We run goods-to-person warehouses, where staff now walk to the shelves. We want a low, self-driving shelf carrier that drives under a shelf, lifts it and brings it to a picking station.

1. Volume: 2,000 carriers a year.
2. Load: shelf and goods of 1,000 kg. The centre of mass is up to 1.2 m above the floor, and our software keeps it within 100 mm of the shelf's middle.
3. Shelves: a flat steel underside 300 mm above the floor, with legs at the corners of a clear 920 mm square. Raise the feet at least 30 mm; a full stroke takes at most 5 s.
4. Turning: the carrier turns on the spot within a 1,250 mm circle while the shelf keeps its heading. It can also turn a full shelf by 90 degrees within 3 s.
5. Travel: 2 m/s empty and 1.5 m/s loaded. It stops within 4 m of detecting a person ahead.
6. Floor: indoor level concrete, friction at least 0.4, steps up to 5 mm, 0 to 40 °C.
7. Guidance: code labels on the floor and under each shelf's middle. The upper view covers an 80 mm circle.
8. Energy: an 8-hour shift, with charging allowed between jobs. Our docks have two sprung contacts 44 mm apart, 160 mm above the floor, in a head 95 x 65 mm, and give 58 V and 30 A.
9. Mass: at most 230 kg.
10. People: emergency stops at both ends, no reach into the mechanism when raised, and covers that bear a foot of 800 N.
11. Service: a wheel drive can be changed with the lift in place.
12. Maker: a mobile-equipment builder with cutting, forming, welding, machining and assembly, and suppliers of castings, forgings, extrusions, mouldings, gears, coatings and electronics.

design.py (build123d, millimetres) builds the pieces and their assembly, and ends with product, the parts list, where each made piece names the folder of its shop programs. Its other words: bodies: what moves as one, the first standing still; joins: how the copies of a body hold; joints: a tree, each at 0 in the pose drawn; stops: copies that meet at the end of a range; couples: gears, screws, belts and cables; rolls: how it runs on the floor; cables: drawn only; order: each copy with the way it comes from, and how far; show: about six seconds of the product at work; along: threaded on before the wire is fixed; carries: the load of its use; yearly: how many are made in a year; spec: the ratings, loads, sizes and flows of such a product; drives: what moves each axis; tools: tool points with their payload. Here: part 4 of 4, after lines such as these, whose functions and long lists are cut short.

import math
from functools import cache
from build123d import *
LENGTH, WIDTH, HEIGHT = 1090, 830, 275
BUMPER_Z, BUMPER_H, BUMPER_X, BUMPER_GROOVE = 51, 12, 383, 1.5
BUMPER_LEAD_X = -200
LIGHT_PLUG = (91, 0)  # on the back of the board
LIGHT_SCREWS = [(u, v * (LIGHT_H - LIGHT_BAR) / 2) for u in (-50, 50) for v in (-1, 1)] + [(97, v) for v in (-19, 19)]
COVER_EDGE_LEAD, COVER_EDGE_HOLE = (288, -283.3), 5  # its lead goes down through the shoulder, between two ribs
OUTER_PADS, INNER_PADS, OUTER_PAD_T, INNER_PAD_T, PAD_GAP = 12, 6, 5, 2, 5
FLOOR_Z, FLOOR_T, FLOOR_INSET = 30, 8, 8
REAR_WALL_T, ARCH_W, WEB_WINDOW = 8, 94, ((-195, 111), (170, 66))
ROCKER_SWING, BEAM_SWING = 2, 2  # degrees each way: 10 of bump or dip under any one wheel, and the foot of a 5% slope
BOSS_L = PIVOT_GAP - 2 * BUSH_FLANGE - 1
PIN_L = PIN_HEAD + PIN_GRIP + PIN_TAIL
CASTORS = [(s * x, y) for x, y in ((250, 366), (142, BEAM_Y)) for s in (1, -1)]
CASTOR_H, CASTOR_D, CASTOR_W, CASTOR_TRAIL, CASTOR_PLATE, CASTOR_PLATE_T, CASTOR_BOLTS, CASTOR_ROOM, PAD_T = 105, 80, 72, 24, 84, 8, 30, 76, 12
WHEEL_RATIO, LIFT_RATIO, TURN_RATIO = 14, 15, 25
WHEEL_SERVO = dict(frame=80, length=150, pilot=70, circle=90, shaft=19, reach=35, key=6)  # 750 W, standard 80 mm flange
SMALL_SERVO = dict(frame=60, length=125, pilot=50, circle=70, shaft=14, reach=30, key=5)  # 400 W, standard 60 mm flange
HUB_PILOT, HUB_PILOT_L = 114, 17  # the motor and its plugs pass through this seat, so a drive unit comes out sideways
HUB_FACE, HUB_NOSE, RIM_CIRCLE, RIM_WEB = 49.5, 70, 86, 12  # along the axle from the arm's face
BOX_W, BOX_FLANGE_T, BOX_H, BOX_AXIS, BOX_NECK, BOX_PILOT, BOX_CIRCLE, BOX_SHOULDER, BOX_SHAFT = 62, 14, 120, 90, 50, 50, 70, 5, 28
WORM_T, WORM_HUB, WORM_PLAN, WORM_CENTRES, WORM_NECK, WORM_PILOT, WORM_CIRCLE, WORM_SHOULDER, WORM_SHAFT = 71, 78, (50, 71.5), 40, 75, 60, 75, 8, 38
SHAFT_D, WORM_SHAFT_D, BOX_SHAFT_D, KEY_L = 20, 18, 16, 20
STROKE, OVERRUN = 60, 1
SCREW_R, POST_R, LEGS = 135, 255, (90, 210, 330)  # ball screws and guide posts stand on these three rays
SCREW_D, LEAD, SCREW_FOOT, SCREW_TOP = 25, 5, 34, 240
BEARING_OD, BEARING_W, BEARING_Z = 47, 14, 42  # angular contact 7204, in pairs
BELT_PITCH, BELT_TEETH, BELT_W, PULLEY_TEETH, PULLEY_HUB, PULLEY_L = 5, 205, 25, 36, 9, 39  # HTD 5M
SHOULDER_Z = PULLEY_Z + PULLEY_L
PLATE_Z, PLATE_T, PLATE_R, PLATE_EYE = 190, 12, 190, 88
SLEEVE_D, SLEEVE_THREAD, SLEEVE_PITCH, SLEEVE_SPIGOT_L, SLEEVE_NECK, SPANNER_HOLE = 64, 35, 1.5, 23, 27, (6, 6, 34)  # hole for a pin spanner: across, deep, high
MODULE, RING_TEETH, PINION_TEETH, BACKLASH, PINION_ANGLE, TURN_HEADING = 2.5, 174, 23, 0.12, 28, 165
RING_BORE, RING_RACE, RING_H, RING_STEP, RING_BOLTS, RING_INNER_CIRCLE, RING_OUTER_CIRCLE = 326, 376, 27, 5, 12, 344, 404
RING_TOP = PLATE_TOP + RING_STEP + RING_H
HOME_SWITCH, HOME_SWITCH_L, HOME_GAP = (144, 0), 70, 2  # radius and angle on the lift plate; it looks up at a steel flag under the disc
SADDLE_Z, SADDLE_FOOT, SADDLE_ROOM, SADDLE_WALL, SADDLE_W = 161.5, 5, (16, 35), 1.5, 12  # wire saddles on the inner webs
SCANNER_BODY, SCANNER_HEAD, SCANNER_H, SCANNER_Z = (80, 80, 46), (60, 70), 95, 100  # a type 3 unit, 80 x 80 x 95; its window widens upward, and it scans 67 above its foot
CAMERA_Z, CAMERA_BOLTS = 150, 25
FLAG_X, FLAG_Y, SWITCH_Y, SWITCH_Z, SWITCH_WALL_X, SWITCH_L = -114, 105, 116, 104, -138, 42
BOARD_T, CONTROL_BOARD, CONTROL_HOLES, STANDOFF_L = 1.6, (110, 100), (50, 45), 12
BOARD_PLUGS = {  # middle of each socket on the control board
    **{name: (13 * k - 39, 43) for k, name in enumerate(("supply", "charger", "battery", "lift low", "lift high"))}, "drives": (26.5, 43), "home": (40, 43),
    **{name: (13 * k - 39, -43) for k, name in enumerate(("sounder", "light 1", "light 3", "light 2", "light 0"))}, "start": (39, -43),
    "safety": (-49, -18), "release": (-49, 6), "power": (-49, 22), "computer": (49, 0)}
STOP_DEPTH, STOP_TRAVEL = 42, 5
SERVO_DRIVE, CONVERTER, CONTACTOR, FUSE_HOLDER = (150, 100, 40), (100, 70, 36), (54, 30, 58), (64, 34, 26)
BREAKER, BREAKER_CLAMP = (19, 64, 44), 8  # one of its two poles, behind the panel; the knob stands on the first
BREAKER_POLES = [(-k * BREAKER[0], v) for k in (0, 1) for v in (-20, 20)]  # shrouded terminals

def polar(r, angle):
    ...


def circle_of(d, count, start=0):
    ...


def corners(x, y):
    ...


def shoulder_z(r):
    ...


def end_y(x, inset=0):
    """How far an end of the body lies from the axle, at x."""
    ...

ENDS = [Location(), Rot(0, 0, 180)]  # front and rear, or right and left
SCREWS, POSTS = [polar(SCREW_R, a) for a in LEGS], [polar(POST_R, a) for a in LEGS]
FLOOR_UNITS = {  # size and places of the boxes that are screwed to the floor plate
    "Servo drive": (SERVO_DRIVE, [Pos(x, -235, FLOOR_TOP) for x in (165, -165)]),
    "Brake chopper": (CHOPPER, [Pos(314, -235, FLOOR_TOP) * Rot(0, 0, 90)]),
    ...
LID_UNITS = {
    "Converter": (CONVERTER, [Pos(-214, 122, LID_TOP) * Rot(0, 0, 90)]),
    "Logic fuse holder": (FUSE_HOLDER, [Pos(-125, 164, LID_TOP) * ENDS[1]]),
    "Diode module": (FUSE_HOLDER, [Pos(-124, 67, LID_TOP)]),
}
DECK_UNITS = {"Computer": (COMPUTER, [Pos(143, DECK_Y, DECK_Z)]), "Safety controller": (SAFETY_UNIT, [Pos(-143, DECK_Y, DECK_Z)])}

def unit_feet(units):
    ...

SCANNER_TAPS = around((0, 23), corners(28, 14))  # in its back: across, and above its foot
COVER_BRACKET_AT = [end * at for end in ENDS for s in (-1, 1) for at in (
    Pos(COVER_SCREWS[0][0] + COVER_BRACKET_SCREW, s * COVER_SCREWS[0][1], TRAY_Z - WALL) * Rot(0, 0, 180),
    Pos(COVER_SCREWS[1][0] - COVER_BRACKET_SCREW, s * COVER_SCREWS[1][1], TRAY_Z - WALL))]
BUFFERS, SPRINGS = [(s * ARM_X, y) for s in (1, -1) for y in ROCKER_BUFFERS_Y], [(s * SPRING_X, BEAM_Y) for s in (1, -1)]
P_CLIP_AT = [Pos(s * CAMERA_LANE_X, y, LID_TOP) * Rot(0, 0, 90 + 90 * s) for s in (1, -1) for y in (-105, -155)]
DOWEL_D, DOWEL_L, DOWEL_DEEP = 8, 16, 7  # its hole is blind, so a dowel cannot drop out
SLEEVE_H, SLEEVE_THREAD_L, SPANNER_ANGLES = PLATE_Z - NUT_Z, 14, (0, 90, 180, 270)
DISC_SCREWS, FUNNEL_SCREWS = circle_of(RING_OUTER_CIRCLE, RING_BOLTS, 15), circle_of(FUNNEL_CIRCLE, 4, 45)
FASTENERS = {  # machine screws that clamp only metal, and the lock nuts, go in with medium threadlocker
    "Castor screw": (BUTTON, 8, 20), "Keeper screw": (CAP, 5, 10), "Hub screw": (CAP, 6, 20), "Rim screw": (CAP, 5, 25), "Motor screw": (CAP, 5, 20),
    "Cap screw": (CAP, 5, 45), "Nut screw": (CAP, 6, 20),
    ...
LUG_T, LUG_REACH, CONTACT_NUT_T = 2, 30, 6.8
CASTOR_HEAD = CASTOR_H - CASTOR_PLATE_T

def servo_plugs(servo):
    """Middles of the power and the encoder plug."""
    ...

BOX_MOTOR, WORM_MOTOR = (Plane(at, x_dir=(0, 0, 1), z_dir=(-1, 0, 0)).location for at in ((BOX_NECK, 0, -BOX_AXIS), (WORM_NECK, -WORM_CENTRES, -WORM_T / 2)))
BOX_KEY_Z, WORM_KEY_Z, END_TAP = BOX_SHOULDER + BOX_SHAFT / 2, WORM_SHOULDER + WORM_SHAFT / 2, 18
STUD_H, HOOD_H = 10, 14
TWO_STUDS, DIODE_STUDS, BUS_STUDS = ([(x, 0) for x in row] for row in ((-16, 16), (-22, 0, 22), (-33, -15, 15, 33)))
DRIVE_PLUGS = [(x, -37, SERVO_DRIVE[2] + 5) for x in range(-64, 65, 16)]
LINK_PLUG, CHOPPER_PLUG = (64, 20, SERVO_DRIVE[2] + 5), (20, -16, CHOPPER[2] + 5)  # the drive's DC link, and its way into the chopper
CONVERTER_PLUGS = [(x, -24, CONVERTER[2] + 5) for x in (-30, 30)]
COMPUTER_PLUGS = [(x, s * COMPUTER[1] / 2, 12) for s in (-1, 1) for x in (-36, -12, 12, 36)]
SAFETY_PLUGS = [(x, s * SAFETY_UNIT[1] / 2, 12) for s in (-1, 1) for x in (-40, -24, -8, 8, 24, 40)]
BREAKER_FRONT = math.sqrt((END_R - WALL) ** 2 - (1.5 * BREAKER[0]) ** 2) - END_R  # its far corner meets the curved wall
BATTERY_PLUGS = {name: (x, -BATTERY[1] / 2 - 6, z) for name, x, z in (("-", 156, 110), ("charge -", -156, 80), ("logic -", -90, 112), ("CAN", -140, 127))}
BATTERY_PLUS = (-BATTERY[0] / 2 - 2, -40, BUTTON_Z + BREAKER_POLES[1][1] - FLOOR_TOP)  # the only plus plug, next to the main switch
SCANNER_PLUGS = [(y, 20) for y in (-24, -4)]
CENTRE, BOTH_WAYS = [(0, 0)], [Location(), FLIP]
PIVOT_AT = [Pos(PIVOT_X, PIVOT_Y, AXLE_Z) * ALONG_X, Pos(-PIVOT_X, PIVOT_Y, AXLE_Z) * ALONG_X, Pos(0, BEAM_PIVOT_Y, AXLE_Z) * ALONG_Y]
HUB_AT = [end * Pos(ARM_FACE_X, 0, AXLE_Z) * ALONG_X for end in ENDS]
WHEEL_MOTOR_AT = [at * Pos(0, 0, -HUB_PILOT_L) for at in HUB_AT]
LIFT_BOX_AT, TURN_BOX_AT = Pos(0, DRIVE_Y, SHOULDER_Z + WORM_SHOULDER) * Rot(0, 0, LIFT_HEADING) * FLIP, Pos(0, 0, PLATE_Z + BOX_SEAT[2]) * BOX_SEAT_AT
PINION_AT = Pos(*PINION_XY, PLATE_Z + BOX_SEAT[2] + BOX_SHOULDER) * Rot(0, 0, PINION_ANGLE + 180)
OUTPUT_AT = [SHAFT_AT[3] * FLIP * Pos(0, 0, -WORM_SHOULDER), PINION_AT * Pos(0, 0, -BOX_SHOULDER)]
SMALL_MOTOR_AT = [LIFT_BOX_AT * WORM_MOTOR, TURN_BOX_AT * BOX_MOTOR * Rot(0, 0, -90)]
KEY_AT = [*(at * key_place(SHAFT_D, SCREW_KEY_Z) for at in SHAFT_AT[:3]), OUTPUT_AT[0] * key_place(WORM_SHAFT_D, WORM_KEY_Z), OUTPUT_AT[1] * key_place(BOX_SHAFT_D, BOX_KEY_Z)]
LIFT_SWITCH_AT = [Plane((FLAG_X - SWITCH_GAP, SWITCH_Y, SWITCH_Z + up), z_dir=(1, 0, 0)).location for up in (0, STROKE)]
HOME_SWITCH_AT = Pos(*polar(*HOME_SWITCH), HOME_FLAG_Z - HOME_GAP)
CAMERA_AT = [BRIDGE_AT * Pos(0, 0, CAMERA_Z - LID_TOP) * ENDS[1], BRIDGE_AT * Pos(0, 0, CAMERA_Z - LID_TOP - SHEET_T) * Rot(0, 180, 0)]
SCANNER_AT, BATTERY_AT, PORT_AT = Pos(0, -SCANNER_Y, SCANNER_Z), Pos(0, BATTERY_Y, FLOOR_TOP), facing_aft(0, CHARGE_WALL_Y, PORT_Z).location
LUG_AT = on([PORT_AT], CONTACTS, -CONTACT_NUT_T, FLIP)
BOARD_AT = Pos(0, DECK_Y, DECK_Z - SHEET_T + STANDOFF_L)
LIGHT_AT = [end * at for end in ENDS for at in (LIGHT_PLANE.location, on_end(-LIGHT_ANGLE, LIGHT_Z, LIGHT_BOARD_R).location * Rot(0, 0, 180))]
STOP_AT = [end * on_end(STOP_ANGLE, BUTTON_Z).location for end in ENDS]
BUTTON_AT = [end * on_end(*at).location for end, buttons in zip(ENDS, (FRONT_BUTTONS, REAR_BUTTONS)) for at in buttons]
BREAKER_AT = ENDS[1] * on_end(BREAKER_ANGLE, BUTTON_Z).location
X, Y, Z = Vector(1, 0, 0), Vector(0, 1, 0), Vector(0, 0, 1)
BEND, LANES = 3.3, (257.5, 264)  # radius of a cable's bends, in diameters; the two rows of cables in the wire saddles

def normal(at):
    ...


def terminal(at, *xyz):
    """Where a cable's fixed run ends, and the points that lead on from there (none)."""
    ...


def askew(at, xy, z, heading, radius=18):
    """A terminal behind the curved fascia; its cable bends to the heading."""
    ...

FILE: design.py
def motor_plug(body, at, servo, k, anchor, radius=0):
    """A plug on a motor that moves; its cable swings free as far as the anchor. With a radius it first bends aft, and is tied there."""
    x, y, z = servo_plugs(servo)[k]
    tip, way = (at * Pos(x, y + 7, z)).position, Plane(at).y_dir
    return Vector(anchor), [(body, tip, way), *([(body, tip + (way + Y) * radius, Y)] if radius else [])]


def unit_terminal(name, k, point, up=0):
    size, places = {**FLOOR_UNITS, **LID_UNITS, **DECK_UNITS}[name]
    return terminal(places[k], *point[:2], (point[2] if len(point) > 2 else size[2]) + up)


def stud(name, k, point):
    return unit_terminal(name, k, point, STUD_H - 3)


def side_plug(name, point):
    return unit_terminal(name, 0, (point[0], point[1] + math.copysign(6, point[1]), point[2]))


def drive_plug(k, n, pole=0):
    x, y, z = DRIVE_PLUGS[n]
    return unit_terminal("Servo drive", k, (x + 4 * pole, y, z), 5)


END = {
    **{name: terminal(BOARD_AT, x, y, BOARD_T) for name, (x, y) in BOARD_PLUGS.items()},
    **{f"pack {name}": terminal(BATTERY_AT, *((x + math.copysign(10, x), y, z) if name in ("-", "charge -") else (x, y - 7, z)))  # the two outer plugs are angled
       for name, (x, y, z) in BATTERY_PLUGS.items()},
    "pack +": terminal(BATTERY_AT * Pos(BATTERY_PLUS), -7, 0, 0),
    **{f"breaker {name}": askew(BREAKER_AT, xy, BREAKER_FRONT - BREAKER[2] - BREAKER_CLAMP, -Y, 8 * BEND) for name, xy in zip(("out", "in", "charger out", "charger in"), BREAKER_POLES)},
    **{f"{name} {side}": stud(box, k, xy) for name, box, k in (("contactor", "Contactor", 0), ("fuse", "Fuse holder", 0), ("charge relay", "Contactor", 1),
                                                             ("charge fuse", "Charge fuse holder", 0), ("logic fuse", "Logic fuse holder", 0)) for side, xy in zip("ab", TWO_STUDS)},
    **{f"diode {name}": stud("Diode module", 0, xy) for name, xy in zip(("charger", "out", "pack"), DIODE_STUDS)},
    **{f"bus {name}": stud("Bus block", 0, xy) for name, xy in zip(("+ right", "+ left", "- right", "- left"), BUS_STUDS)},
    **{f"coil {k}": unit_terminal("Contactor", k, (0, CONTACTOR[0] / 2 + 4, 25)) for k in (0, 1)},
    **{f"converter {name}": unit_terminal("Converter", 0, (CONVERTER_PLUGS[n][0] + dx, *CONVERTER_PLUGS[n][1:]), 5) for name, n, dx in (("out", 0, 0), ("-", 1, -5), ("+", 1, 5))},
    **{f"contact {pole}": terminal(at, 0, -LUG_REACH, 3.5) for pole, at in zip("-+", LUG_AT)},
    **{f"{side} drive {name}": (drive_plug(k, len(DRIVE_PLUGS) - 1 - n, -pole) if k else drive_plug(k, n, pole)) for k, side in enumerate(("right", "left"))
       for name, n, pole in (("CAN in", 0, 0), ("CAN out", 1, 0), ("+", 2, -1), ("-", 2, 1), ("stop", 3, 0), ("speed", 4, 0), ("wheel encoder", 5, 0), ("wheel", 6, 0), ("aux", 7, 0), ("aux encoder", 8, 0))},
    **{f"computer {n}": side_plug("Computer", point) for n, point in enumerate(COMPUTER_PLUGS)},
    **{f"safety {n}": side_plug("Safety controller", point) for n, point in enumerate(SAFETY_PLUGS)},
    **{f"{side} motor{lead}": motor_plug(f"{side} rocker", WHEEL_MOTOR_AT[k], WHEEL_SERVO, n, (s * x, -48, 176))
       for k, (side, s) in enumerate((("right", 1), ("left", -1))) for n, (lead, x) in enumerate((("", 205), (" encoder", 183)))},
    **{f"lift motor{lead}": terminal(SMALL_MOTOR_AT[0], x, y + 7, z) for lead, (x, y, z) in zip(("", " encoder"), servo_plugs(SMALL_SERVO))},
    **{f"turn motor{lead}": motor_plug("lift", SMALL_MOTOR_AT[1], SMALL_SERVO, n, (LANES[n], 190, 162.5), 24) for n, lead in enumerate(("", " encoder"))},
    "home switch": (Vector(230, 40, 170), [("lift", (HOME_SWITCH_AT * Pos(0, 0, -HOME_SWITCH_L)).position, -Z)]),
    **{f"{name} switch": terminal(at, 0, 0, -SWITCH_L) for name, at in zip(("low", "high"), LIFT_SWITCH_AT)},
    **{f"camera {k}": terminal(at, 0, -29, 14) for k, at in enumerate(CAMERA_AT)},
    **{f"scanner {name}": terminal(SCANNER_AT, SCANNER_BODY[0] / 2 + 10, *at) for name, at in zip(("data", "field"), SCANNER_PLUGS)},
    **{f"bumper {k}": terminal(end, BUMPER_LEAD_X, -end_y(BUMPER_LEAD_X, BUMPER_GROOVE), BUMPER_Z) for k, end in enumerate(ENDS)},
    **{f"cover edge {k}": terminal(end, *COVER_EDGE_LEAD, shoulder_z(math.hypot(*COVER_EDGE_LEAD))) for k, end in enumerate(ENDS)},
    **{f"stop loop {k}": askew(at, (0, -6), -STOP_DEPTH, Y * (1 - 2 * k)) for k, at in enumerate(STOP_AT)},
    **{f"lamp {k}": askew(at, LIGHT_PLUG, -BOARD_T, Y * (1 if k < 2 else -1)) for k, at in enumerate(LIGHT_AT)},
    **{f"stop {k}": askew(at, (0, 0), -STOP_DEPTH, X * (2 * k - 1)) for k, at in enumerate(STOP_AT)},
    **{f"switch {k}": askew(at, (0, 0), -30, Y * (1 if k < 2 else -1)) for k, at in enumerate(BUTTON_AT)},
    "speaker": unit_terminal("Speaker", 0, (0, 0)),
    **{f"{name} {pole}": (unit_terminal(box, 0, plug, 5)[0] + Y * side, []) for name, box, plug in (("link", "Servo drive", LINK_PLUG), ("chopper", "Brake chopper", CHOPPER_PLUG))
       for pole, side in (("+", -3.5), ("-", 3.5))},
}

def cable(d, colour, start, end, route):
    """The route is a row of straight runs: 'z120' rises to 120, 'x160,y40' runs aslant, and a bare 'z' goes to the height of the far end."""
    (here, first), (goal, last) = END[start], END[end]
    bends = [here]
    for run in route.split():
        to = {move[0]: move[1:] for move in run.split(",")}
        bends.append(Vector(*[float(to[axis] or there) if axis in to else now for axis, now, there in zip("xyz", bends[-1], goal)]))
    ways = [(b - a).normalized() for a, b in zip(bends, bends[1:])]
    through = [*first, ("chassis", here, ways[0])]
    for bend, before, after in zip(bends[1:], ways, ways[1:]):
        reach = BEND * d * math.tan(math.radians(before.get_angle(after)) / 2)
        through += [("chassis", bend - before * reach, before), ("chassis", bend + after * reach, after)]
    through += [("chassis", bends[-1], ways[-1]), *((body, point, -way) for body, point, way in last)]
    return {"d": d, "finish": f"{colour} rubber", "through": [[body, list(point), list(way)] for body, point, way in through]}


CABLES = [
    cable(8, "red", "pack +", "breaker in", "x y"),
    cable(8, "red", "breaker out", "contactor a", "y315 y270,z y209 x y"),
    cable(8, "red", "contactor b", "fuse a", "x109 x128,z x"),
    cable(8, "red", "fuse b", "bus + right", "y"),
    cable(8, "black", "pack -", "bus - left", "x280 y256,z x,y"),
    cable(8, "orange", "right motor", "right drive wheel", "y-60 x182,y-92,z152 y-135,z115 y-170 x,y-215 y z"),
    cable(8, "orange", "left motor", "left drive wheel", "y-60 x-182,y-92,z152 y-135,z115 y-170 x,y-215 y z"),
    cable(5, "green", "right motor encoder", "right drive wheel encoder", "y-56 x168,y-78,z160 y-135,z108 y-215 x,y-245 y z"),
    cable(5, "green", "left motor encoder", "left drive wheel encoder", "y-56 x-168,y-78,z160 y-135,z108 y-215 x,y-245 y z"),
    cable(7, "orange", "turn motor", "right drive aux", "y-225 x,y z"),
    cable(5, "green", "turn motor encoder", "right drive aux encoder", "y-205 y-240,z150 y x z"),
    cable(7, "orange", "lift motor", "left drive aux", "x136,y-262 x100,y-280 x-60 x-150,y-258,z135 x-185 x,y z"),
    cable(5, "green", "lift motor encoder", "left drive aux encoder", "x157,y-272 x125,y-287.5 x-180 x,y z"),
    cable(6, "red", "bus + right", "right drive +", "x150 z148 x257.5 y-190 x235,y-246,z134 x180 x,y,z128 z"),
    cable(6, "black", "bus - right", "right drive -", "y248 x264,z148 y-195 x242,y-255,z130 x185 x,y,z115 z"),
    cable(6, "red", "bus + left", "left drive +", "x214,y248 z155 x257.5 y-185 x232,y-236,z143 x175,z136 x120,y-250,z110 x60,y-276 x-60 x-95,y-260 x,y z"),
    cable(6, "black", "bus - left", "left drive -", "y258 x264,z155 y-195 x240,y-244,z148 x175,z144 x125,y-252,z121 x60,y-276,z118 x-60 x-100,y-260 x,y z"),
    cable(6, "red", "contact +", "breaker charger in", "z86 x-40,y478 x-140,y474,z135 x-188 y386 x,z y"),
    cable(6, "red", "breaker charger out", "charge relay a", "y320 x,y282,z y"),
    cable(6, "red", "charge relay b", "charge fuse a", "x-150 x-122,z x"),
    cable(6, "red", "contactor a", "charge fuse b", "y295 x30 x-30,z x y"),
    cable(6, "black", "contact -", "pack charge -", "z100 x-140,y482,z x-190 y x"),
    cable(6, "red", "charge fuse b", "logic fuse a", "y221 z128 y185 y,z x"),
    cable(2.5, "red", "logic fuse b", "diode pack", "y141 x y"),
    cable(5, "red", "charge relay a", "diode charger", "y219 z145 y z x"),
    cable(2.5, "red", "diode out", "converter +", "y92 x-168 z135 y x z"),
    cable(2.5, "black", "pack logic -", "converter -", "y278 x-155 y x z"),
    cable(4, "red", "link +", "chopper +", "z108 x z"),
    cable(4, "black", "link -", "chopper -", "z114 x z"),
    cable(5, "grey", "converter out", "supply", "z164 x-257.5 y-293 x-70 x,y-303.5 z200 y z"),
    cable(5, "blue", "camera 1", "computer 6", "x-48 z74.8 y-286 z125 x z y"),
    cable(5, "blue", "camera 0", "computer 5", "x48 z74.8 y-293 z133 x z y"),
    cable(4, "yellow", "safety 9", "coil 0", "y-314 x-170,y-299.5,z153 x-264 y208 z92 x z125 y z"),
    cable(4, "grey", "drives", "right drive CAN in", "z180 y-300 z145 y x z"),
    cable(4, "grey", "right drive CAN out", "left drive CAN in", "z115 y-300 x y z"),
    cable(4, "grey", "battery", "pack CAN", "z195 y-306 z165 x-45,y-293,z158.5 x-257.5 y274 x-200 x,z y"),
    cable(4, "grey", "charger", "coil 1", "z190 y-313 x-64,y-299.5,z175 x-264 y235 y,z185 x z"),
    cable(4, "black", "home switch", "home", "x257.5 y z205 x z"),
    cable(4, "black", "low switch", "lift low", "x-175 z153 x-257.5 y-293 x-30 x,y-306,z160 z195 y z"),
    cable(4, "black", "high switch", "lift high", "x-178 x-225,y95,z147.5 x-257.5 y-293 x-15 x,y-306,z158 z195 y z"),
    cable(4, "grey", "computer", "computer 4", "z195 y-310 x z y"),
    cable(4, "grey", "safety", "safety 5", "z210 x y-461 z y"),
    cable(4, "yellow", "safety 8", "left drive speed", "y-299.5 z128 x,y,z108 z"),
    cable(4, "yellow", "safety 11", "right drive stop", "y-300 z108 x y z"),
    cable(4, "yellow", "safety 10", "left drive stop", "y-299.5 z128 x,y,z108 z"),
    cable(4, "yellow", "safety 1", "right drive speed", "y-450 z206 y-385 y-345,z228 y-302 x z112 y z"),
    cable(3, "yellow", "safety 2", "switch 1", "y-444 z215 x200 y-390 x z y"),
    cable(4, "yellow", "safety 3", "stop 0", "y-448 z206 x-100,y-441 x226 z170 y x245 x265,z x"),
    cable(4, "yellow", "safety 6", "stop 1", "y-314 x-218,y-299.5,z164 x-264 y295 y350,z x-240,y x"),
    cable(4, "yellow", "safety 0", "bumper 0", "y-465 x-230 z x y"),
    cable(4, "yellow", "safety 7", "bumper 1", "y-314 x-202,y-299.5,z158.5 x-264 y235 y262,z148 x-178,y335 y488 z x-150,y481 x y"),
    cable(4, "yellow", "safety 4", "scanner field", "y-450 z125 y z90 x66 z x"),
    cable(5, "blue", "computer 0", "scanner data", "y-455 z y x"),
    cable(3, "grey", "start", "switch 0", "z205 y-395 x z y"),
    cable(3, "grey", "release", "switch 2", "z189 y-312 x-68,y-293,z181 x-88,z169.5 x-257.5 y300 x-277,y325,z168 y360,z x,y388 y"),
    cable(3, "grey", "power", "switch 3", "z183 y-320 x-90,y-293 x-115,z175 x-257.5 y330 x,y385,z y"),
    cable(4, "grey", "light 0", "lamp 0", "z200 y-320 x z y"),
    cable(4, "grey", "light 1", "lamp 1", "z214 x-55 y-320 x z y"),
    cable(4, "grey", "light 2", "lamp 2", "z222 x-77 z169.5 y-299.5 x-264 y290 z205 x z y"),
    cable(4, "grey", "light 3", "lamp 3", "z180 y-395 z210 x264 z170 y290 z205 x z y"),
    cable(4, "grey", "sounder", "speaker", "z206 x-66 y-313 x y z"),
    cable(3, "yellow", "cover edge 0", "stop loop 0", "z x,y"),
    cable(3, "yellow", "cover edge 1", "stop loop 1", "z x,y"),
]


# ---------------------------------------------------------------- the product
def each(name, count, k=0):
    """The k-th set of so many copies."""
    return [f"{name}-{k * count + i + 1}" for i in range(count)]


def kit(k, counts):
    """The copies in the k-th of several like units."""
    return [copy for name, count in counts.items() for copy in each(name, count, k)]


def made(name, material, finish, **more):
    return {name: {"folder": name.lower().replace(" ", "_"), "material": material, "finish": finish, **more}}


def bought(name, finish, grams, material="steel", **more):
    return {"bought": name, "finish": finish, "grams": grams, "material": material, **more}


PITCH = {3: 0.5, 4: 0.7, 5: 0.8, 6: 1, 8: 1.25, 10: 1.5}


def tapped(points, d, z0, z1):
    return [{"male": False, "d": d, "pitch": PITCH[d], "from": [x, y, z0], "to": [x, y, z1]} for x, y in points]


def thread(male, d, pitch, z0, z1):
    return [{"male": male, "d": d, "pitch": pitch, "from": [0, 0, z0], "to": [0, 0, z1]}]


def gearbox(name, sold, grams, mount, motor, end):
    """Housing, output and input. mount: its tapped holes; motor: where the servo's flange lies; end: size and place of the shaft's tapped end."""
    flange = [{"male": False, "d": 5, "pitch": PITCH[5], "from": list((motor * Pos(*xy, 0)).position), "to": list((motor * Pos(*xy, 14)).position)} for xy in circle_of(SMALL_SERVO["circle"], 4, 45)]
    return {name: bought(sold, "grey paint", grams[0], threads=mount + flange),
            f"{name} output": bought(sold, "bright steel", grams[1], threads=tapped(CENTRE, *end, end[1] - END_TAP)),
            f"{name} input": bought(sold, "bright steel", grams[2])}


S355, S235, FRAME_PAINT, SILVER, BLACK = "structural steel S355", "mild steel S235", "#2b2d30 paint", "#c9cbce paint", "#333333 plastic"
CASTOR = f"low twin-wheel swivel castor {CASTOR_D} x {CASTOR_W}, {CASTOR_H} high, polyurethane, ball bearings, 600 kg"
HUB_GEARBOX = f"planetary wheel hub gearbox {WHEEL_RATIO} to 1, 110 N m, 6 kN radial, sealed"
WHEEL_MOTOR = "servo motor 48 V 750 W 3000 rpm, 80 mm frame, with brake and safety encoder"
SMALL_MOTOR = "servo motor 48 V 400 W 3000 rpm, 60 mm frame, with brake and absolute encoder"
BALL_SCREW = "ball screw and nut 25 x 5, ends machined, 16.9 kN"
BEARING = "angular contact ball bearing 7204 B 2RS, 20 x 47 x 14"
SLEWING_RING = f"four-point slewing ring bearing, external gear module {MODULE}, {RING_TEETH} teeth, sealed"
STOP_BUTTON = "low-profile emergency stop, 40 mm mushroom for a 22 mm hole, twist release, two opening contacts"
P_CLIP = "P-clip 5 mm, band 12 wide, rubber-lined steel, M5"
PUSH_BUTTON = "flat stainless momentary push switch for a 19 mm hole, 24 V 2 A"

PIECES = {
    **{key: value for name in ("Floor plate", "Inner web", "Flank lug", "Outrigger", "Keel rib", "Nose rib", "Front bulkhead", "Rear bulkhead", "Beam lug", "Fascia lug", "Corner lug",
                               "Middle wall", "Side wall", "Well wall", "Box lid", "Bearing block", "Rocker arm", "Castor beam", "Pivot boss", "Rocker pad", "Castor pad") for key, value in made(name, S355, FRAME_PAINT).items()},
    **{key: value for name in ("Cover bracket", "Skirt bracket", "Scanner bracket", "Charge bracket", "Switch bracket", "Switch flag", "Drive bracket", "Camera bridge",
                               "Electronics deck", "Bearing cap", "Keeper plate", "Home flag") for key, value in made(name, S235, "zinc steel").items()},
    **made("Lift plate", S355, FRAME_PAINT, threads=[{"male": False, "d": 12, "pitch": 1, "from": [*polar(*HOME_SWITCH), 0], "to": [*polar(*HOME_SWITCH), PLATE_T]}]),
    **made("Pivot pin", "steel C45", "bright steel"),
    **made("Wheel rim", "aluminium 6061-T6", "aluminium"),
    **made("Wheel tread", "TPU", "#3a3a3a rubber"),
    **made("Nut sleeve", "steel C45", "blackened steel", threads=thread(True, SLEEVE_THREAD, SLEEVE_PITCH, SLEEVE_H + SLEEVE_SPIGOT_L, SLEEVE_H + SLEEVE_SPIGOT_L - SLEEVE_THREAD_L)),
    **made("Guide pedestal", "aluminium 6061-T6", "aluminium"),
    **made("Guide post", "hardened shaft steel", "bright steel"),
    **made("Gap guard", "aluminium 5052-H32", FRAME_PAINT),
    **made("Pinion", "alloy steel 42CrMo4", "blackened steel"),
    **made("Disc", "aluminium A356", FRAME_PAINT),
    **made("Outer pad", "rubber NBR", "#4a4a4c rubber"),
    **made("Inner pad", "rubber NBR", "#4a4a4c rubber"),
    **made("Funnel", "ABS", "#8c8e91 plastic"),
    **made("Top cover", "ABS", SILVER),
    **made("Side skirt", "ABS", SILVER),
    **made("Apron", "ABS", SILVER),
    **made("Front fascia", "ABS", BLACK),
    **made("Rear fascia", "ABS", BLACK),
    **made("Light diffuser", "PC", "#10d0f0 plastic"),
    **made("Contact block", "acetal (POM)", "black plastic"),
    **made("Charge contact", "copper", "silver"),
    **made("Control board", "FR4", "green"),
    **made("Light board", "FR4", "white"),
    **{name: {"bought": f"{kind}{d}x{length}"} for name, (kind, d, length) in FASTENERS.items()},
    "Tension washer": {"bought": "ISO7089 M8"},
    "Switch nut": {"bought": "ISO4035 M12x1"},
    "Contact nut": {"bought": "ISO4032 M8"},
    "Dowel": {"bought": f"ISO2338 {DOWEL_D}x{DOWEL_L}"},
    "Clinch nut": {"bought": "CLINCH M4"},
    "Cover nut": {"bought": "CLINCH M5"},
    "P-clip band": bought(P_CLIP, "zinc steel", 4.2, "zinc steel"),
    "P-clip liner": bought(P_CLIP, "black rubber", 0.6, "rubber", flexible=True),
    "Wire saddle": bought("screw-mount wire saddle 35 x 16, nylon, with M4 insert", "white plastic", 5, "PA6", threads=tapped([(0, 0)], 4, 0, SADDLE_FOOT)),
    "Rear trim": bought(f"rubber edge trim for {REAR_WALL_T} mm plate, cut to length", "black rubber", 10, "rubber EPDM"),
    "Edge trim": bought("rubber edge trim for 6 mm plate, cut to length", "black rubber", 20, "rubber EPDM"),
    "Cable lug": bought("tubular crimp lug 10 mm2, M8", "tin", 8, "copper"),
    "Standoff": {"bought": f"STANDOFF M3x{STANDOFF_L}"},
    "Post washer": bought("shaft end washer M10, 35 x 5", "blackened steel", 34),
    "Pulley washer": bought("shaft end washer M6, 28 x 4", "blackened steel", 18),
    "Pinion washer": bought("shaft end washer M5, 20 x 3", "blackened steel", 7),
    "Key": bought("round-ended feather key 6 x 6, 20 long, to DIN 6885", "bright steel", 5.3),
    "Pinion key": bought("round-ended feather key 5 x 5, 20 long, to DIN 6885", "bright steel", 3.7),
    "Pivot bush": bought("flanged composite bush 20 x 23 x 21.5, flange 30", "bronze", 19.6),
    "Buffer": bought("rubber buffer 30 x 15, stud M8 x 8", "black rubber", 25, "rubber", threads=thread(True, 8, PITCH[8], 0, -FLOOR_T)),
    "Beam spring": bought("rubber buffer 50 x 30 between two steel plates, 70 Shore A, 400 N/mm, stud M10 x 8", "black rubber", 110, "rubber", threads=thread(True, 10, PITCH[10], 0, -FLOOR_T)),
    "Earth strip": bought("antistatic earthing strip, conductive rubber", "black rubber", 3, "rubber"),
    "Castor plate": bought(CASTOR, "zinc steel", 490, threads=tapped(corners(CASTOR_BOLTS, CASTOR_BOLTS), 8, CASTOR_H, CASTOR_HEAD)),
    "Castor fork": bought(CASTOR, "zinc steel", 710),
    "Castor wheel": bought(CASTOR, "#3a3a3a rubber", 700, "polyurethane on aluminium"),
    "Hub gearbox": bought(HUB_GEARBOX, "grey paint", 2300, threads=tapped(circle_of(WHEEL_SERVO["circle"], 4, 45), 5, -HUB_PILOT_L, 15 - HUB_PILOT_L)),
    "Wheel hub": bought(HUB_GEARBOX, "grey steel", 1900, threads=tapped(circle_of(RIM_CIRCLE, 8), 5, HUB_FACE, HUB_FACE - 16)),
    "Hub gearbox input": bought(HUB_GEARBOX, "bright steel", 150),
    "Wheel motor": bought(WHEEL_MOTOR, "black paint", 2700, "aluminium"),
    "Wheel motor rotor": bought(WHEEL_MOTOR, "bright steel", 900),
    "Servo motor": bought(SMALL_MOTOR, "black paint", 1400, "aluminium"),
    "Servo motor rotor": bought(SMALL_MOTOR, "bright steel", 400),
    **gearbox("Lift gearbox", f"worm gearbox NMRV 040, {LIFT_RATIO} to 1, 40 N m, with a 60 mm servo flange and a single output shaft", (1650, 800, 300),
              tapped(circle_of(WORM_CIRCLE, 4, 45), 6, 0, -9), WORM_MOTOR, (6, WORM_SHOULDER + WORM_SHAFT)),
    **gearbox("Turn gearbox", f"right-angle planetary gearbox, 60 mm frame, {TURN_RATIO} to 1, 44 N m, {BOX_H} deep", (1400, 650, 70),
              tapped(circle_of(BOX_CIRCLE, 4, 45), 5, 0, -12), BOX_MOTOR, (5, BOX_SHOULDER + BOX_SHAFT)),
    "Ball screw": bought(BALL_SCREW, "bright steel", 660, "bearing steel", threads=thread(True, SHAFT_D, 1, SCREW_FOOT - SHOULDER_Z, BEARING_Z + 2 - SHOULDER_Z)),
    "Ball nut": bought(BALL_SCREW, "grey steel", 368, "bearing steel"),
    "Lock nut": bought("slotted lock nut KM4, M20 x 1", "blackened steel", 20, threads=thread(False, SHAFT_D, 1, 0, -6)),
    "Sleeve nut": bought("slotted lock nut KM7, M35 x 1.5", "blackened steel", 70, threads=thread(False, SLEEVE_THREAD, SLEEVE_PITCH, 0, -8)),
    "Bearing outer ring": bought(BEARING, "bright steel", 55, "bearing steel"),
    "Bearing inner ring": bought(BEARING, "bright steel", 55, "bearing steel"),
    **{name: bought(f"timing pulley HTD 5M, {PULLEY_TEETH} teeth, for a 25 belt, bore {bore} with keyway", "aluminium", 175, "aluminium")
       for name, bore in (("Pulley", SHAFT_D), ("Drive pulley", WORM_SHAFT_D))},
    "Belt": bought(f"polyurethane timing belt HTD 5M with steel cords, 25 wide, endless, {BELT_TEETH * BELT_PITCH} long", "black rubber", 120, "polyurethane", flexible=True),
    "Guide bush": bought("flanged linear ball bush 25 x 40 x 59, self-aligning by 0.5 degrees", "bright steel", 340, "bearing steel"),
    "Slewing ring": bought(SLEWING_RING, "grey steel", 5800, "bearing steel"),
    "Ring gear": bought(SLEWING_RING, "grey steel", 7200, "bearing steel", threads=tapped(DISC_SCREWS, 8, RING_STEP + RING_H, RING_STEP + RING_H - 21)),
    "Glass": bought("toughened glass window 72 x 3", "clear", 30, "glass"),
    "Servo drive": bought("two-axis CAN servo drive 48 V, 2 x 25 A, 60 A peak, soft start, safe stop 1 and torque off, encoder output, DC link plug, 24 V brake outputs with release input", "black paint", 750, "aluminium"),
    "Brake chopper": bought("brake chopper for a 48 V bus, on at 62 V, with resistor 1.2 ohm, 3 kW peak, 150 W, and thermal cut-out", "aluminium", 650, "aluminium"),
    "Converter": bought("DC-DC converter 48 V to 24 V 150 W, common minus", "aluminium", 420, "aluminium"),
    "Contactor": bought("DC contactor 80 V 100 A, coil 24 V with suppressor, with terminal cover", "black plastic", 200, "PA6"),
    "Breaker": bought("two-pole DC circuit breaker switch 80 V 80 A for a 19 mm panel hole, lockable knob, shrouded terminals", "black plastic", 220, "PA6", threads=thread(True, 19, 1, 0, 4)),
    "Breaker nut": bought("slotted face nut M19 x 1", "nickel", 4, "brass", threads=thread(False, 19, 1, 0, 3)),
    **{name: bought(f"bolt-down fuse 80 V {amps} A in its holder, with cover", "black plastic", 70, "PA6") for name, amps in (("Fuse holder", 60), ("Charge fuse holder", 40), ("Logic fuse holder", 10))},
    "Diode module": bought("diode OR module 80 V 10 A, two fused inputs, with terminal cover", "black plastic", 80, "PA6"),
    "Bus block": bought("two-pole bus bar block 100 A, 2 x 2 studs M6, with barrier and cover", "black plastic", 130, "PA6"),
    "Speaker": bought("signal sounder 24 V 3 W", "black plastic", 110, "ABS"),
    "Battery": bought("lithium-ion battery pack 51 V 38.5 Ah with BMS protection, thermistors, CAN and wake input", "#33507a paint", 18000),
    "Computer": bought("fanless navigation computer 24 V 25 W with gyro, inclinometer, Wi-Fi, CAN and PoE", "aluminium", 650, "aluminium"),
    "Safety controller": bought("safety controller 24 V, PL d, with monitored reset, speed and direction monitor for two encoders and delayed outputs, 12 plugs", "yellow plastic", 320, "PC"),
    "Camera": bought("code reading camera with ring light, PoE 4 W", "black paint", 160, "aluminium", threads=tapped([(CAMERA_BOLTS, -CAMERA_BOLTS), (-CAMERA_BOLTS, CAMERA_BOLTS)], 4, 0, 4)),
    "Scanner": bought("safety laser scanner 80 x 80 x 95, 24 V 6 W, type 3, PL d, 270 degrees, switched fields to 5 m", "#1c1c1e plastic", 800, "aluminium",
                      threads=[{"male": False, "d": 5, "pitch": PITCH[5], "from": [x, SCANNER_BODY[1] / 2, z], "to": [x, SCANNER_BODY[1] / 2 - 9, z]} for x, z in SCANNER_TAPS]),
    **{name: bought(f"inductive proximity switch M12 x {length}, 24 V PNP, 4 mm", "nickel", grams, "brass", threads=thread(True, 12, 1, 0, 6 - length))
       for name, length, grams in (("Proximity switch", SWITCH_L, 25), ("Home switch", HOME_SWITCH_L, 35))},
    "Bumper": bought("pressure-sensitive safety edge, self-adhesive rubber profile 12 x 6.5", "black rubber", 80, "rubber EPDM"),
    "Cover edge": bought("pressure-sensitive safety edge, four-wire, self-adhesive rubber profile 9 x 6, 1260 long", "black rubber", 70, "rubber EPDM"),
    "Stop button": bought(STOP_BUTTON, "black plastic", 30, "PA6", threads=thread(True, 22, 1.5, -0.5, -13)),
    "Stop button head": bought(STOP_BUTTON, "#e8402a plastic", 14, "PA6"),
    "Stop button nut": bought("fixing ring M22 x 1.5", "grey plastic", 4, "PA6", threads=thread(False, 22, 1.5, 0, 6)),
    "Push button": bought(PUSH_BUTTON, "stainless steel", 25, "stainless steel 304", threads=thread(True, 19, 1, 0, -16)),
    "Push button nut": bought("thin nut M19 x 1", "nickel", 4, "brass", threads=thread(False, 19, 1, 0, 3)),
}

SIDES, CASTOR_ON = ("right", "left"), ("right rocker", "left rocker", "beam", "beam")
PIVOT_KIT, CASTOR_KIT = {"Pivot boss": 1, "Pivot bush": 2}, {"Castor plate": 1, "Castor screw": 4}
BODIES = {
    "chassis": ["Floor plate-1"],
    **{f"{side} rocker": kit(k, {"Rocker arm": 1, "Rocker pad": 1, **PIVOT_KIT, **CASTOR_KIT, "Hub gearbox": 1, "Hub screw": 6, "Wheel motor": 1, "Motor screw": 4}) for k, side in enumerate(SIDES)},
    **{f"{side} wheel": kit(k, {"Wheel hub": 1, "Wheel rim": 1, "Wheel tread": 1, "Rim screw": 8}) for k, side in enumerate(SIDES)},
    **{f"{side} rotor": kit(k, {"Wheel motor rotor": 1, "Hub gearbox input": 1}) for k, side in enumerate(SIDES)},
    "beam": ["Castor beam-1", *each("Castor pad", 2), *kit(2, PIVOT_KIT), *kit(2, CASTOR_KIT), *kit(3, CASTOR_KIT)],
    **{f"castor {k} swivel": [f"Castor fork-{k}"] for k in (1, 2, 3, 4)},
    **{f"castor {k} wheel": [f"Castor wheel-{k}"] for k in (1, 2, 3, 4)},
    **{f"screw {k + 1}": kit(k, {"Ball screw": 1, "Key": 1, "Pulley": 1, "Bearing inner ring": 2, "Lock nut": 1}) for k in range(3)},
    "lift drive": ["Lift gearbox output-1", "Key-4", "Drive pulley-1", "Pulley washer-1", "Pulley screw-1"],
    "lift rotor": ["Servo motor rotor-1", "Lift gearbox input-1"],
    "lift": ["Lift plate-1", "Gap guard-1", "Switch flag-1", "Home switch-1", "Switch nut-5", "Turn gearbox-1", "Servo motor-2", "Slewing ring-1", *each("Motor screw", 4, 3),
             *kit(0, {"Ball nut": 3, "Nut sleeve": 3, "Nut screw": 18, "Sleeve nut": 3, "Guide post": 3, "Post washer": 6, "Post screw": 6, "Guard screw": 3, "Flag screw": 2,
                      "Turn gearbox screw": 4, "Dowel": 2, "Ring screw": RING_BOLTS})],
    "turntable": ["Ring gear-1", "Disc-1", "Funnel-1", "Glass-1", "Home flag-1",
                  *kit(0, {"Disc screw": RING_BOLTS, "Funnel screw": 2, "Home flag screw": 2, "Outer pad": OUTER_PADS, "Inner pad": INNER_PADS})],
    "pinion": ["Turn gearbox output-1", "Pinion key-1", "Pinion-1", "Pinion washer-1", "Pinion screw-1"],
    "turn rotor": ["Servo motor rotor-2", "Turn gearbox input-1"],
    "front stop": ["Stop button head-1"],
    "rear stop": ["Stop button head-2"],
}

STANDING = kit(0, {"Inner web": 2, "Flank lug": 4, "Outrigger": 2, "Keel rib": 2, "Nose rib": 2, "Front bulkhead": 1, "Rear bulkhead": 1, "Beam lug": 1, "Fascia lug": 6, "Corner lug": 4})
BOX_WALLS = kit(0, {"Middle wall": 1, "Side wall": 2, "Well wall": 2, "Bearing block": 3})
CARRIERS = ("Rocker arm-1", "Rocker arm-2", "Castor beam-1", "Castor beam-1")
JOINS = [
    *[[plate, "Floor plate-1", "weld"] for plate in STANDING + BOX_WALLS],  # MIG fillets
    *[["Box lid-1", plate, "weld"] for plate in (*BOX_WALLS, *kit(0, {"Inner web": 2, "Keel rib": 2, "Rear bulkhead": 1}))],
    *[[wall, f"{plate}-{k}", "weld"] for k in (1, 2) for wall, plate in (
        ("Middle wall-1", "Keel rib"), (f"Side wall-{k}", "Keel rib"), (f"Side wall-{k}", "Inner web"), (f"Well wall-{k}", "Inner web"))],
    *[[plate, f"{end} bulkhead-1", "weld"] for plate in kit(0, {"Inner web": 2, "Keel rib": 2}) for end in ("Front", "Rear")],
    *[[f"Outrigger-{k}", f"{plate}-{k}", "weld"] for k in (1, 2) for plate in ("Inner web", "Flank lug")],
    *[[rib, plate, "weld"] for rib in each("Nose rib", 2) for plate in ("Front bulkhead-1", "Beam lug-1")],
    *[[boss, arm, "weld"] for boss, arm in zip(each("Pivot boss", 3), CARRIERS)],
    *[[pad, arm, "weld"] for pad, arm in zip(kit(0, {"Rocker pad": 2, "Castor pad": 2}), CARRIERS)],
    *[[bush, f"Pivot boss-{k + 1}", "press"] for k in range(3) for bush in each("Pivot bush", 2, k)],  # a wrapped bush is sold oversize; it is drawn as pressed in
    *[[f"Wheel tread-{k}", f"Wheel rim-{k}", "overmould"] for k in (1, 2)],
    *[[dowel, "Lift plate-1", "press"] for dowel in each("Dowel", 2)],
    *[[pad, "Disc-1", "glue"] for pad in each("Outer pad", OUTER_PADS)],
    *[[pad, "Disc-1", "press"] for pad in each("Inner pad", INNER_PADS)],
    ["Glass-1", "Funnel-1", "glue"],
    *[[insert, "Electronics deck-1", "press"] for insert in kit(0, {"Clinch nut": 8, "Standoff": 4})],
    *[[nut, bracket, "press"] for nut, bracket in zip(each("Cover nut", 8), each("Cover bracket", 8))],
    ["Edge trim-1", "Front bulkhead-1", "glue"], *[[trim, "Rear bulkhead-1", "glue"] for trim in each("Rear trim", 2)],
    *[[f"Bumper-{k}", f"Apron-{k}", "glue"] for k in (1, 2)],
    *[[f"Cover edge-{k}", f"Top cover-{k}", "glue"] for k in (1, 2)],
    *[[light, f"{end} fascia-1", "glue"] for k, end in enumerate(("Front", "Rear")) for light in each("Light diffuser", 2, k)],
]


def hinge(name, carrier, at, axis, **more):
    return {"name": name, "type": "hinge", "on": carrier, "moves": name, "at": list(at), "axis": list(axis), **more}


JOINTS = [
    {"name": "lift", "type": "slide", "on": "chassis", "moves": "lift", "at": [0, 0, PLATE_Z], "axis": list(Z), "range": [0, STROKE]},
    hinge("turntable", "lift", (0, 0, RING_TOP), Z),
    *[hinge(f"{side} rocker", "chassis", at.position, X, range=[-ROCKER_SWING, ROCKER_SWING], holds_by="load") for side, at in zip(SIDES, PIVOT_AT)],  # they follow the floor
    hinge("beam", "chassis", PIVOT_AT[2].position, Y, range=[-BEAM_SWING, BEAM_SWING], holds_by="load"),
    *[hinge(f"{side} {part}", f"{side} rocker", at.position, X) for side, at in zip(SIDES, HUB_AT) for part in ("wheel", "rotor")],
    *[hinge(f"castor {k + 1} swivel", CASTOR_ON[k], (x, y, CASTOR_HEAD), Z) for k, (x, y) in enumerate(CASTORS)],
    *[hinge(f"castor {k + 1} wheel", f"castor {k + 1} swivel", (x, y + CASTOR_TRAIL, CASTOR_D / 2), X) for k, (x, y) in enumerate(CASTORS)],
    *[hinge(f"screw {k + 1}", "chassis", (x, y, BEARING_Z + BEARING_W), Z) for k, (x, y) in enumerate(SCREWS)],
    hinge("lift drive", "chassis", LIFT_BOX_AT.position, Z),
    hinge("lift rotor", "chassis", SMALL_MOTOR_AT[0].position, normal(SMALL_MOTOR_AT[0])),
    hinge("pinion", "lift", PINION_AT.position, Z),
    hinge("turn rotor", "lift", SMALL_MOTOR_AT[1].position, normal(SMALL_MOTOR_AT[1])),
    *[{"name": name, "type": "slide", "on": "chassis", "moves": name, "at": list(at.position), "axis": list(-normal(at)), "range": [0, STOP_TRAVEL]} for name, at in zip(("front stop", "rear stop"), STOP_AT)],
]
STOPS = [{"joint": joint, "at": at, "between": [arm, stop]} for joint, arm, swing, stops in zip(
    CASTOR_ON, CARRIERS, (ROCKER_SWING, ROCKER_SWING, BEAM_SWING), (each("Buffer", 2), each("Buffer", 2, 1), each("Nose rib", 2))) for at, stop in zip((swing, -swing), stops)]
COUPLES = [
    *[{"follows": f"{side} rotor", "drive": f"{side} wheel", "ratio": WHEEL_RATIO, "between": kit(k, {"Hub gearbox input": 1, "Wheel hub": 1}), "unit": True} for k, side in enumerate(SIDES)],
    *[{"follows": f"screw {k + 1}", "drive": "lift", "ratio": -360 / LEAD, "between": kit(k, {"Ball screw": 1, "Ball nut": 1}), "unit": True} for k in range(3)],
    *[{"follows": "lift drive", "drive": f"screw {k}", "between": ["Drive pulley-1", f"Pulley-{k}"], "belt": "Belt-1"} for k in (1, 2, 3)],
    {"follows": "lift rotor", "drive": "lift drive", "ratio": LIFT_RATIO, "between": ["Lift gearbox input-1", "Lift gearbox output-1"], "unit": True},
    {"follows": "pinion", "drive": "turntable", "ratio": -RING_TEETH / PINION_TEETH, "between": ["Pinion-1", "Ring gear-1"]},
    {"follows": "turn rotor", "drive": "pinion", "ratio": TURN_RATIO, "between": ["Turn gearbox input-1", "Turn gearbox output-1"], "unit": True},
]


def put(copies, way=Z, travel=60, **more):
    return {"put": [copies] if isinstance(copies, str) else copies, "from": list(way), "travel": travel, **more}


def unit(name, steps, way=Z, travel=300):
    """Built aside, then put in as one."""
    return [{"group": name, "steps": steps}, put(f"@{name}", way, travel)]


def castor_steps(k):
    return [put(kit(k, {"Castor plate": 1, "Castor fork": 1, "Castor wheel": 1}), -Z), put(each("Castor screw", 4, k))]


def bush_steps(k):
    return [put(bush, s * normal(PIVOT_AT[k]), 30) for bush, s in zip(each("Pivot bush", 2, k), (1, -1))]


def pin_steps(k, way):
    return [put(f"Pivot pin-{k + 1}", way, PIN_L + 10), put(f"Keeper plate-{k + 1}", -Z, 10), put(each("Keeper screw", 2, k), way, 20)]


def rocker_steps(k):
    n, out = k + 1, normal(HUB_AT[k])
    return [*unit(f"{SIDES[k]} rocker", [put(f"Rocker arm-{n}"), put(f"Pivot boss-{n}", out, BOSS_L), put(f"Rocker pad-{n}", -Z), *bush_steps(k), *castor_steps(k)]), *pin_steps(k, out)]


def drive_steps(k):
    """Gearbox and motor go in as one from the side, and the wheel after them."""
    n, out = k + 1, normal(HUB_AT[k])
    return [
        *unit(f"{SIDES[k]} drive unit", [
            put(kit(k, {"Hub gearbox": 1, "Wheel hub": 1, "Hub gearbox input": 1})), put(kit(k, {"Wheel motor": 1, "Wheel motor rotor": 1}), -out), put(each("Motor screw", 4, k), -out, 175)], out),
        put(each("Hub screw", 6, k), out),
        *unit(f"{SIDES[k]} wheel", [put(f"Wheel rim-{n}"), {"put": [f"Wheel tread-{n}"], "in_place": "poured"}], out, 120),
        put(each("Rim screw", 8, k), out),
    ]


def screw_steps(k):
    """A screw goes into its block with everything on it."""
    n = k + 1
    return [
        *unit(f"screw {n}", [
            put(kit(k, {"Ball screw": 1, "Ball nut": 1})), put(f"Nut sleeve-{n}", Z, 120), put(each("Nut screw", 6, k), -Z), put(f"Key-{n}", Plane(KEY_AT[k]).x_dir, 20),
            put(f"Pulley-{n}", -Z, 90), put(f"Bearing cap-{n}", -Z), *[put(kit(2 * k + i, {"Bearing outer ring": 1, "Bearing inner ring": 1}), -Z) for i in (1, 0)], put(f"Lock nut-{n}", -Z, 20)]),
        put(each("Cap screw", 4, k), -Z),
        put(f"Guide pedestal-{n}"), put(each("Pedestal screw", 4, k), -Z, 22),
    ]


def gearmotor_steps(k, name, key, hub, end):
    """A right-angle gearbox on its plate, with its motor and what its shaft carries."""
    shaft, back = normal(OUTPUT_AT[k]), -normal(SMALL_MOTOR_AT[k])
    return [
        put([f"{name} gearbox-1", f"{name} gearbox output-1", f"{name} gearbox input-1"], -shaft), put(each(f"{name} gearbox screw", 4), shaft),
        put(kit(k, {"Servo motor": 1, "Servo motor rotor": 1}), back), put(each("Motor screw", 4, k + 2), back, 25),
        put(key, Plane(KEY_AT[k + 3]).x_dir, 10), put(hub, shaft, 45), put(f"{end} washer-1", shaft, 20), put(f"{end} screw-1", shaft, 30),
    ]


def end_steps(k, fascia):
    """Apron, bumper and fascia of one end."""
    n, out, stop = k + 1, Y * (2 * k - 1), normal(STOP_AT[k])
    fittings = [put(fascia), put(each("Light diffuser", 2, k), out, 200)]
    for i in (2 * k, 2 * k + 1):
        fittings += [put(f"Light board-{i + 1}", -normal(LIGHT_AT[i]), 40), put(each("Light screw", len(LIGHT_SCREWS), i), -normal(LIGHT_AT[i]), 15)]
    for i in (2 * k, 2 * k + 1):
        fittings += [put(f"Push button-{i + 1}", normal(BUTTON_AT[i]), 40), put(f"Push button nut-{i + 1}", -normal(BUTTON_AT[i]), 40)]
    if k:
        fittings += [put("Breaker-1", -normal(BREAKER_AT), 30), put("Breaker nut-1", normal(BREAKER_AT), 30)]
    fittings += [put(kit(k, {"Stop button": 1, "Stop button head": 1}), stop, 50), put(f"Stop button nut-{n}", -stop, 50)]
    return [put(f"Apron-{n}", out, 220), put(each("Apron screw", 4, k), out), put(f"Bumper-{n}", out, 220),
            *unit(fascia[:-2].lower(), fittings, out), put(each("Fascia screw", 2, k), out), put(each("Fascia boss screw", 2, k), -out, 50 if k else 20)]


def flank_steps(k):
    """Cover brackets and skirt of one side."""
    out = normal(HUB_AT[k])
    brackets = [step for i in range(4 * k, 4 * k + 4) for way in [-Plane(COVER_BRACKET_AT[i]).x_dir] for step in (
        *unit(f"cover bracket {i + 1}", [put(f"Cover bracket-{i + 1}"), put(f"Cover nut-{i + 1}", -Z, 10)], Z, 100), put(each("Cover bracket screw", 2, i), way, 15))]
    return [*brackets, *unit(f"{SIDES[k]} skirt", [put(f"Side skirt-{k + 1}"), put(each("Skirt bracket", 2, k), -out), put(each("Skirt screw", 4, k), -out)], out, 100), put(each("Foot screw", 4, k))]


# In service the main switch is locked off first. The inner pads peel off, twelve screws free the disc and eight the top covers; then battery, boards,
# drives and cables lie open. Behind a skirt the wheel, and then gearbox and motor as one, come out sideways. Nobody works under a loaded lift.
ORDER = [
    put("Floor plate-1"), put(each("Bearing block", 3)), put(each("Keel rib", 2)), put(["Front bulkhead-1", "Rear bulkhead-1"], Z, 100), put(each("Inner web", 2), Z, 150),
    put(kit(0, {"Middle wall": 1, "Side wall": 2, "Well wall": 2}), Z, 150), put("Box lid-1", Z, 150),
    put(kit(0, {"Outrigger": 2, "Nose rib": 2}), Z, 150), put(kit(0, {"Flank lug": 4, "Beam lug": 1, "Fascia lug": 6, "Corner lug": 4})),
    *[step for k, out in enumerate((X, -X)) for step in (put(each("Wire saddle", 4, k), -out, 30), put(each("Saddle screw", 4, k), out, 15))],
    put(each("Wire saddle", 2, 4), Y, 30), put(each("Rear saddle screw", 2), -Y, 20),
    *[put(kit(k, {"P-clip band": 1, "P-clip liner": 1})) for k in range(len(P_CLIP_AT))], put(each("Clip screw", len(P_CLIP_AT))), put(["Edge trim-1", *each("Rear trim", 2)]),
    put(kit(0, {"Buffer": len(BUFFERS), "Beam spring": 2})), *rocker_steps(0), *rocker_steps(1),
    put(each("Earth strip", 2), -Y, 100), put(each("Earth screw", 2), -Z, 15),
    *unit("cameras", [put("Camera bridge-1"), put("Camera-1"), put("Camera-2", -Z, 120), put(each("Camera screw", 2)), put(each("Camera screw", 2, 1), -Z)]),
    put("Switch bracket-1"), put(each("Bridge screw", 6)),
    put(each("Proximity switch", 2), -X), put(each("Switch nut", 2), X, 25), put(each("Switch nut", 2, 1), -X, 25),
    put([copy for name, (_, places) in (FLOOR_UNITS | LID_UNITS).items() for copy in each(name, len(places))], Z, 200),
    put(kit(0, {"Unit screw": len(unit_feet(FLOOR_UNITS)), "Lid screw": len(unit_feet(LID_UNITS))})),
    *screw_steps(0), *screw_steps(1), *screw_steps(2),
    *unit("lift drive", [put("Drive bracket-1"), *gearmotor_steps(0, "Lift", "Key-4", "Drive pulley-1", "Pulley")]),
    {"put": ["Belt-1"], "in_place": "wound"},  # it is endless: dropped over the screws and slipped under the drive pulley while the bracket is loose
    put(each("Draw screw", 2), -Y, 80), put(each("Tension washer", 2)), put(each("Tension screw", 2)),

    *unit("beam", [put("Castor beam-1"), put("Pivot boss-3", -Y, BOSS_L), put(each("Castor pad", 2), -Z), *bush_steps(2), *castor_steps(2), *castor_steps(3)]), *pin_steps(2, -Y),
    *unit("lift plate", [
        put("Lift plate-1"), put(each("Dowel", 2)), put("Switch flag-1", -Z), put(each("Flag screw", 2), -Z), put("Home switch-1", Z, 80), put("Switch nut-5"),
        *gearmotor_steps(1, "Turn", "Pinion key-1", "Pinion-1", "Pinion"), put(each("Guide post", 3), -Z), put(each("Guide bush", 3), -Z, 140),
        put(each("Post washer", 3), -Z), put(each("Post screw", 3), -Z), put(each("Post washer", 3, 1)), put(each("Post screw", 3, 1))]),  # a post's two screws are tightened against each other
    put(each("Guide screw", 12)),  # the plate is let down onto its three lower stops
    put(each("Sleeve nut", 3)),  # each sleeve is turned up until it bears, held by a pin spanner and locked with 120 N m; the guide screws are tightened after one stroke
    *drive_steps(0), *drive_steps(1),
    put(["Slewing ring-1", "Ring gear-1"]), put(each("Ring screw", RING_BOLTS)),
    put("Gap guard-1", Z, 100), *[put(f"Guard screw-{k + 1}", (*polar(1, a), 0), 15) for k, a in enumerate(LEGS)],
    *unit("scanner", [put("Scanner bracket-1"), put("Scanner-1", -Y), put(each("Scanner screw", 4), Y)]),
    *unit("charging port", [put("Charge bracket-1"), put("Contact block-1", Y), put(each("Contact block screw", 2), Y), put(each("Charge contact", 2), Y), put(each("Contact nut", 2), -Y),
                            put(each("Cable lug", 2), -Y), put(each("Contact nut", 2, 1), -Y)]),
    put(each("Foot screw", 4, 2)),
    *unit("deck", [
        put("Electronics deck-1"), put(kit(0, {"Clinch nut": 8, "Standoff": 4}), -Z), put(["Computer-1", "Safety controller-1", "Control board-1"]),
        put(kit(0, {"Deck unit screw": 8, "Board screw": 4}))]),
    put(each("Foot screw", 4, 3)), *end_steps(0, "Front fascia-1"), *end_steps(1, "Rear fascia-1"), put("Battery-1", Z, 300), put(each("Battery screw", 4)),
    *flank_steps(0), *flank_steps(1),
    *unit("front cover", [put("Top cover-1"), put("Cover edge-1")], Z, 100), *unit("rear cover", [put("Top cover-2"), put("Cover edge-2")], Z, 100),
    put(each("Cover screw", len(COVER_BRACKET_AT))),
    *unit("disc", [put("Disc-1"), put(each("Outer pad", OUTER_PADS)), put("Funnel-1", -Z), put("Home flag-1", -Z), put(kit(0, {"Funnel screw": 2, "Home flag screw": 2}), -Z),
                   put("Glass-1")], Z, 100),
    put(each("Disc screw", RING_BOLTS)), put(each("Inner pad", INNER_PADS)),
]

PAYLOAD_KG = 1000
product = {
    "name": "Warehouse shelf carrier, 1,000 kg",
    "yearly": 2000,
    "pieces": PIECES,
    "bodies": BODIES,
    "joins": JOINS,
    "joints": JOINTS,
    "stops": STOPS,
    "couples": COUPLES,
    "rolls": {"along": list(-Y), "wheels": [*([f"{side} wheel", f"Wheel tread-{k + 1}"] for k, side in enumerate(SIDES)), *([f"castor {k} wheel", f"Castor wheel-{k}"] for k in (1, 2, 3, 4))]},
    "drives": [
        *[{"joint": f"{side} wheel", "by": kit(k, {"Wheel motor": 1, "Wheel motor rotor": 1}), "rated": 30, "peak": 70, "speed": 1280, "brake": True} for k, side in enumerate(SIDES)],  # 2 m/s empty
        {"joint": "lift", "by": ["Servo motor-1", "Servo motor rotor-1"], "rated": 17000, "peak": 25000, "speed": 15, "brake": True},  # the current is limited to what the belt's teeth bear
        {"joint": "turntable", "by": ["Servo motor-2", "Servo motor rotor-2"], "rated": 210, "peak": 420, "speed": 90, "brake": True},
    ],
    "tools": [{"on": "Disc-1", "at": [0, 0, HEIGHT], "payload_kg": PAYLOAD_KG}],
    "carries": [{"on": each("Outer pad", OUTER_PADS), "newtons": round(9.81 * PAYLOAD_KG)}],
    "cables": CABLES,
    "order": ORDER,
    "show": [
        {"light": True, "seconds": 0.3},
        {"move": {"roll": 400}, "seconds": 1.3},
        {"move": {"lift": STROKE}, "seconds": 1.5},
        {"move": {"turntable": 90}, "seconds": 1.2},
        {"move": {"roll": 800}, "seconds": 1.3},
        {"move": {"lift": 0}, "seconds": 1.2},
    ],
    "spec": {"size": [LENGTH, WIDTH, HEIGHT], "grams": 200000, "volts": 51, "run_hours": 8},
}
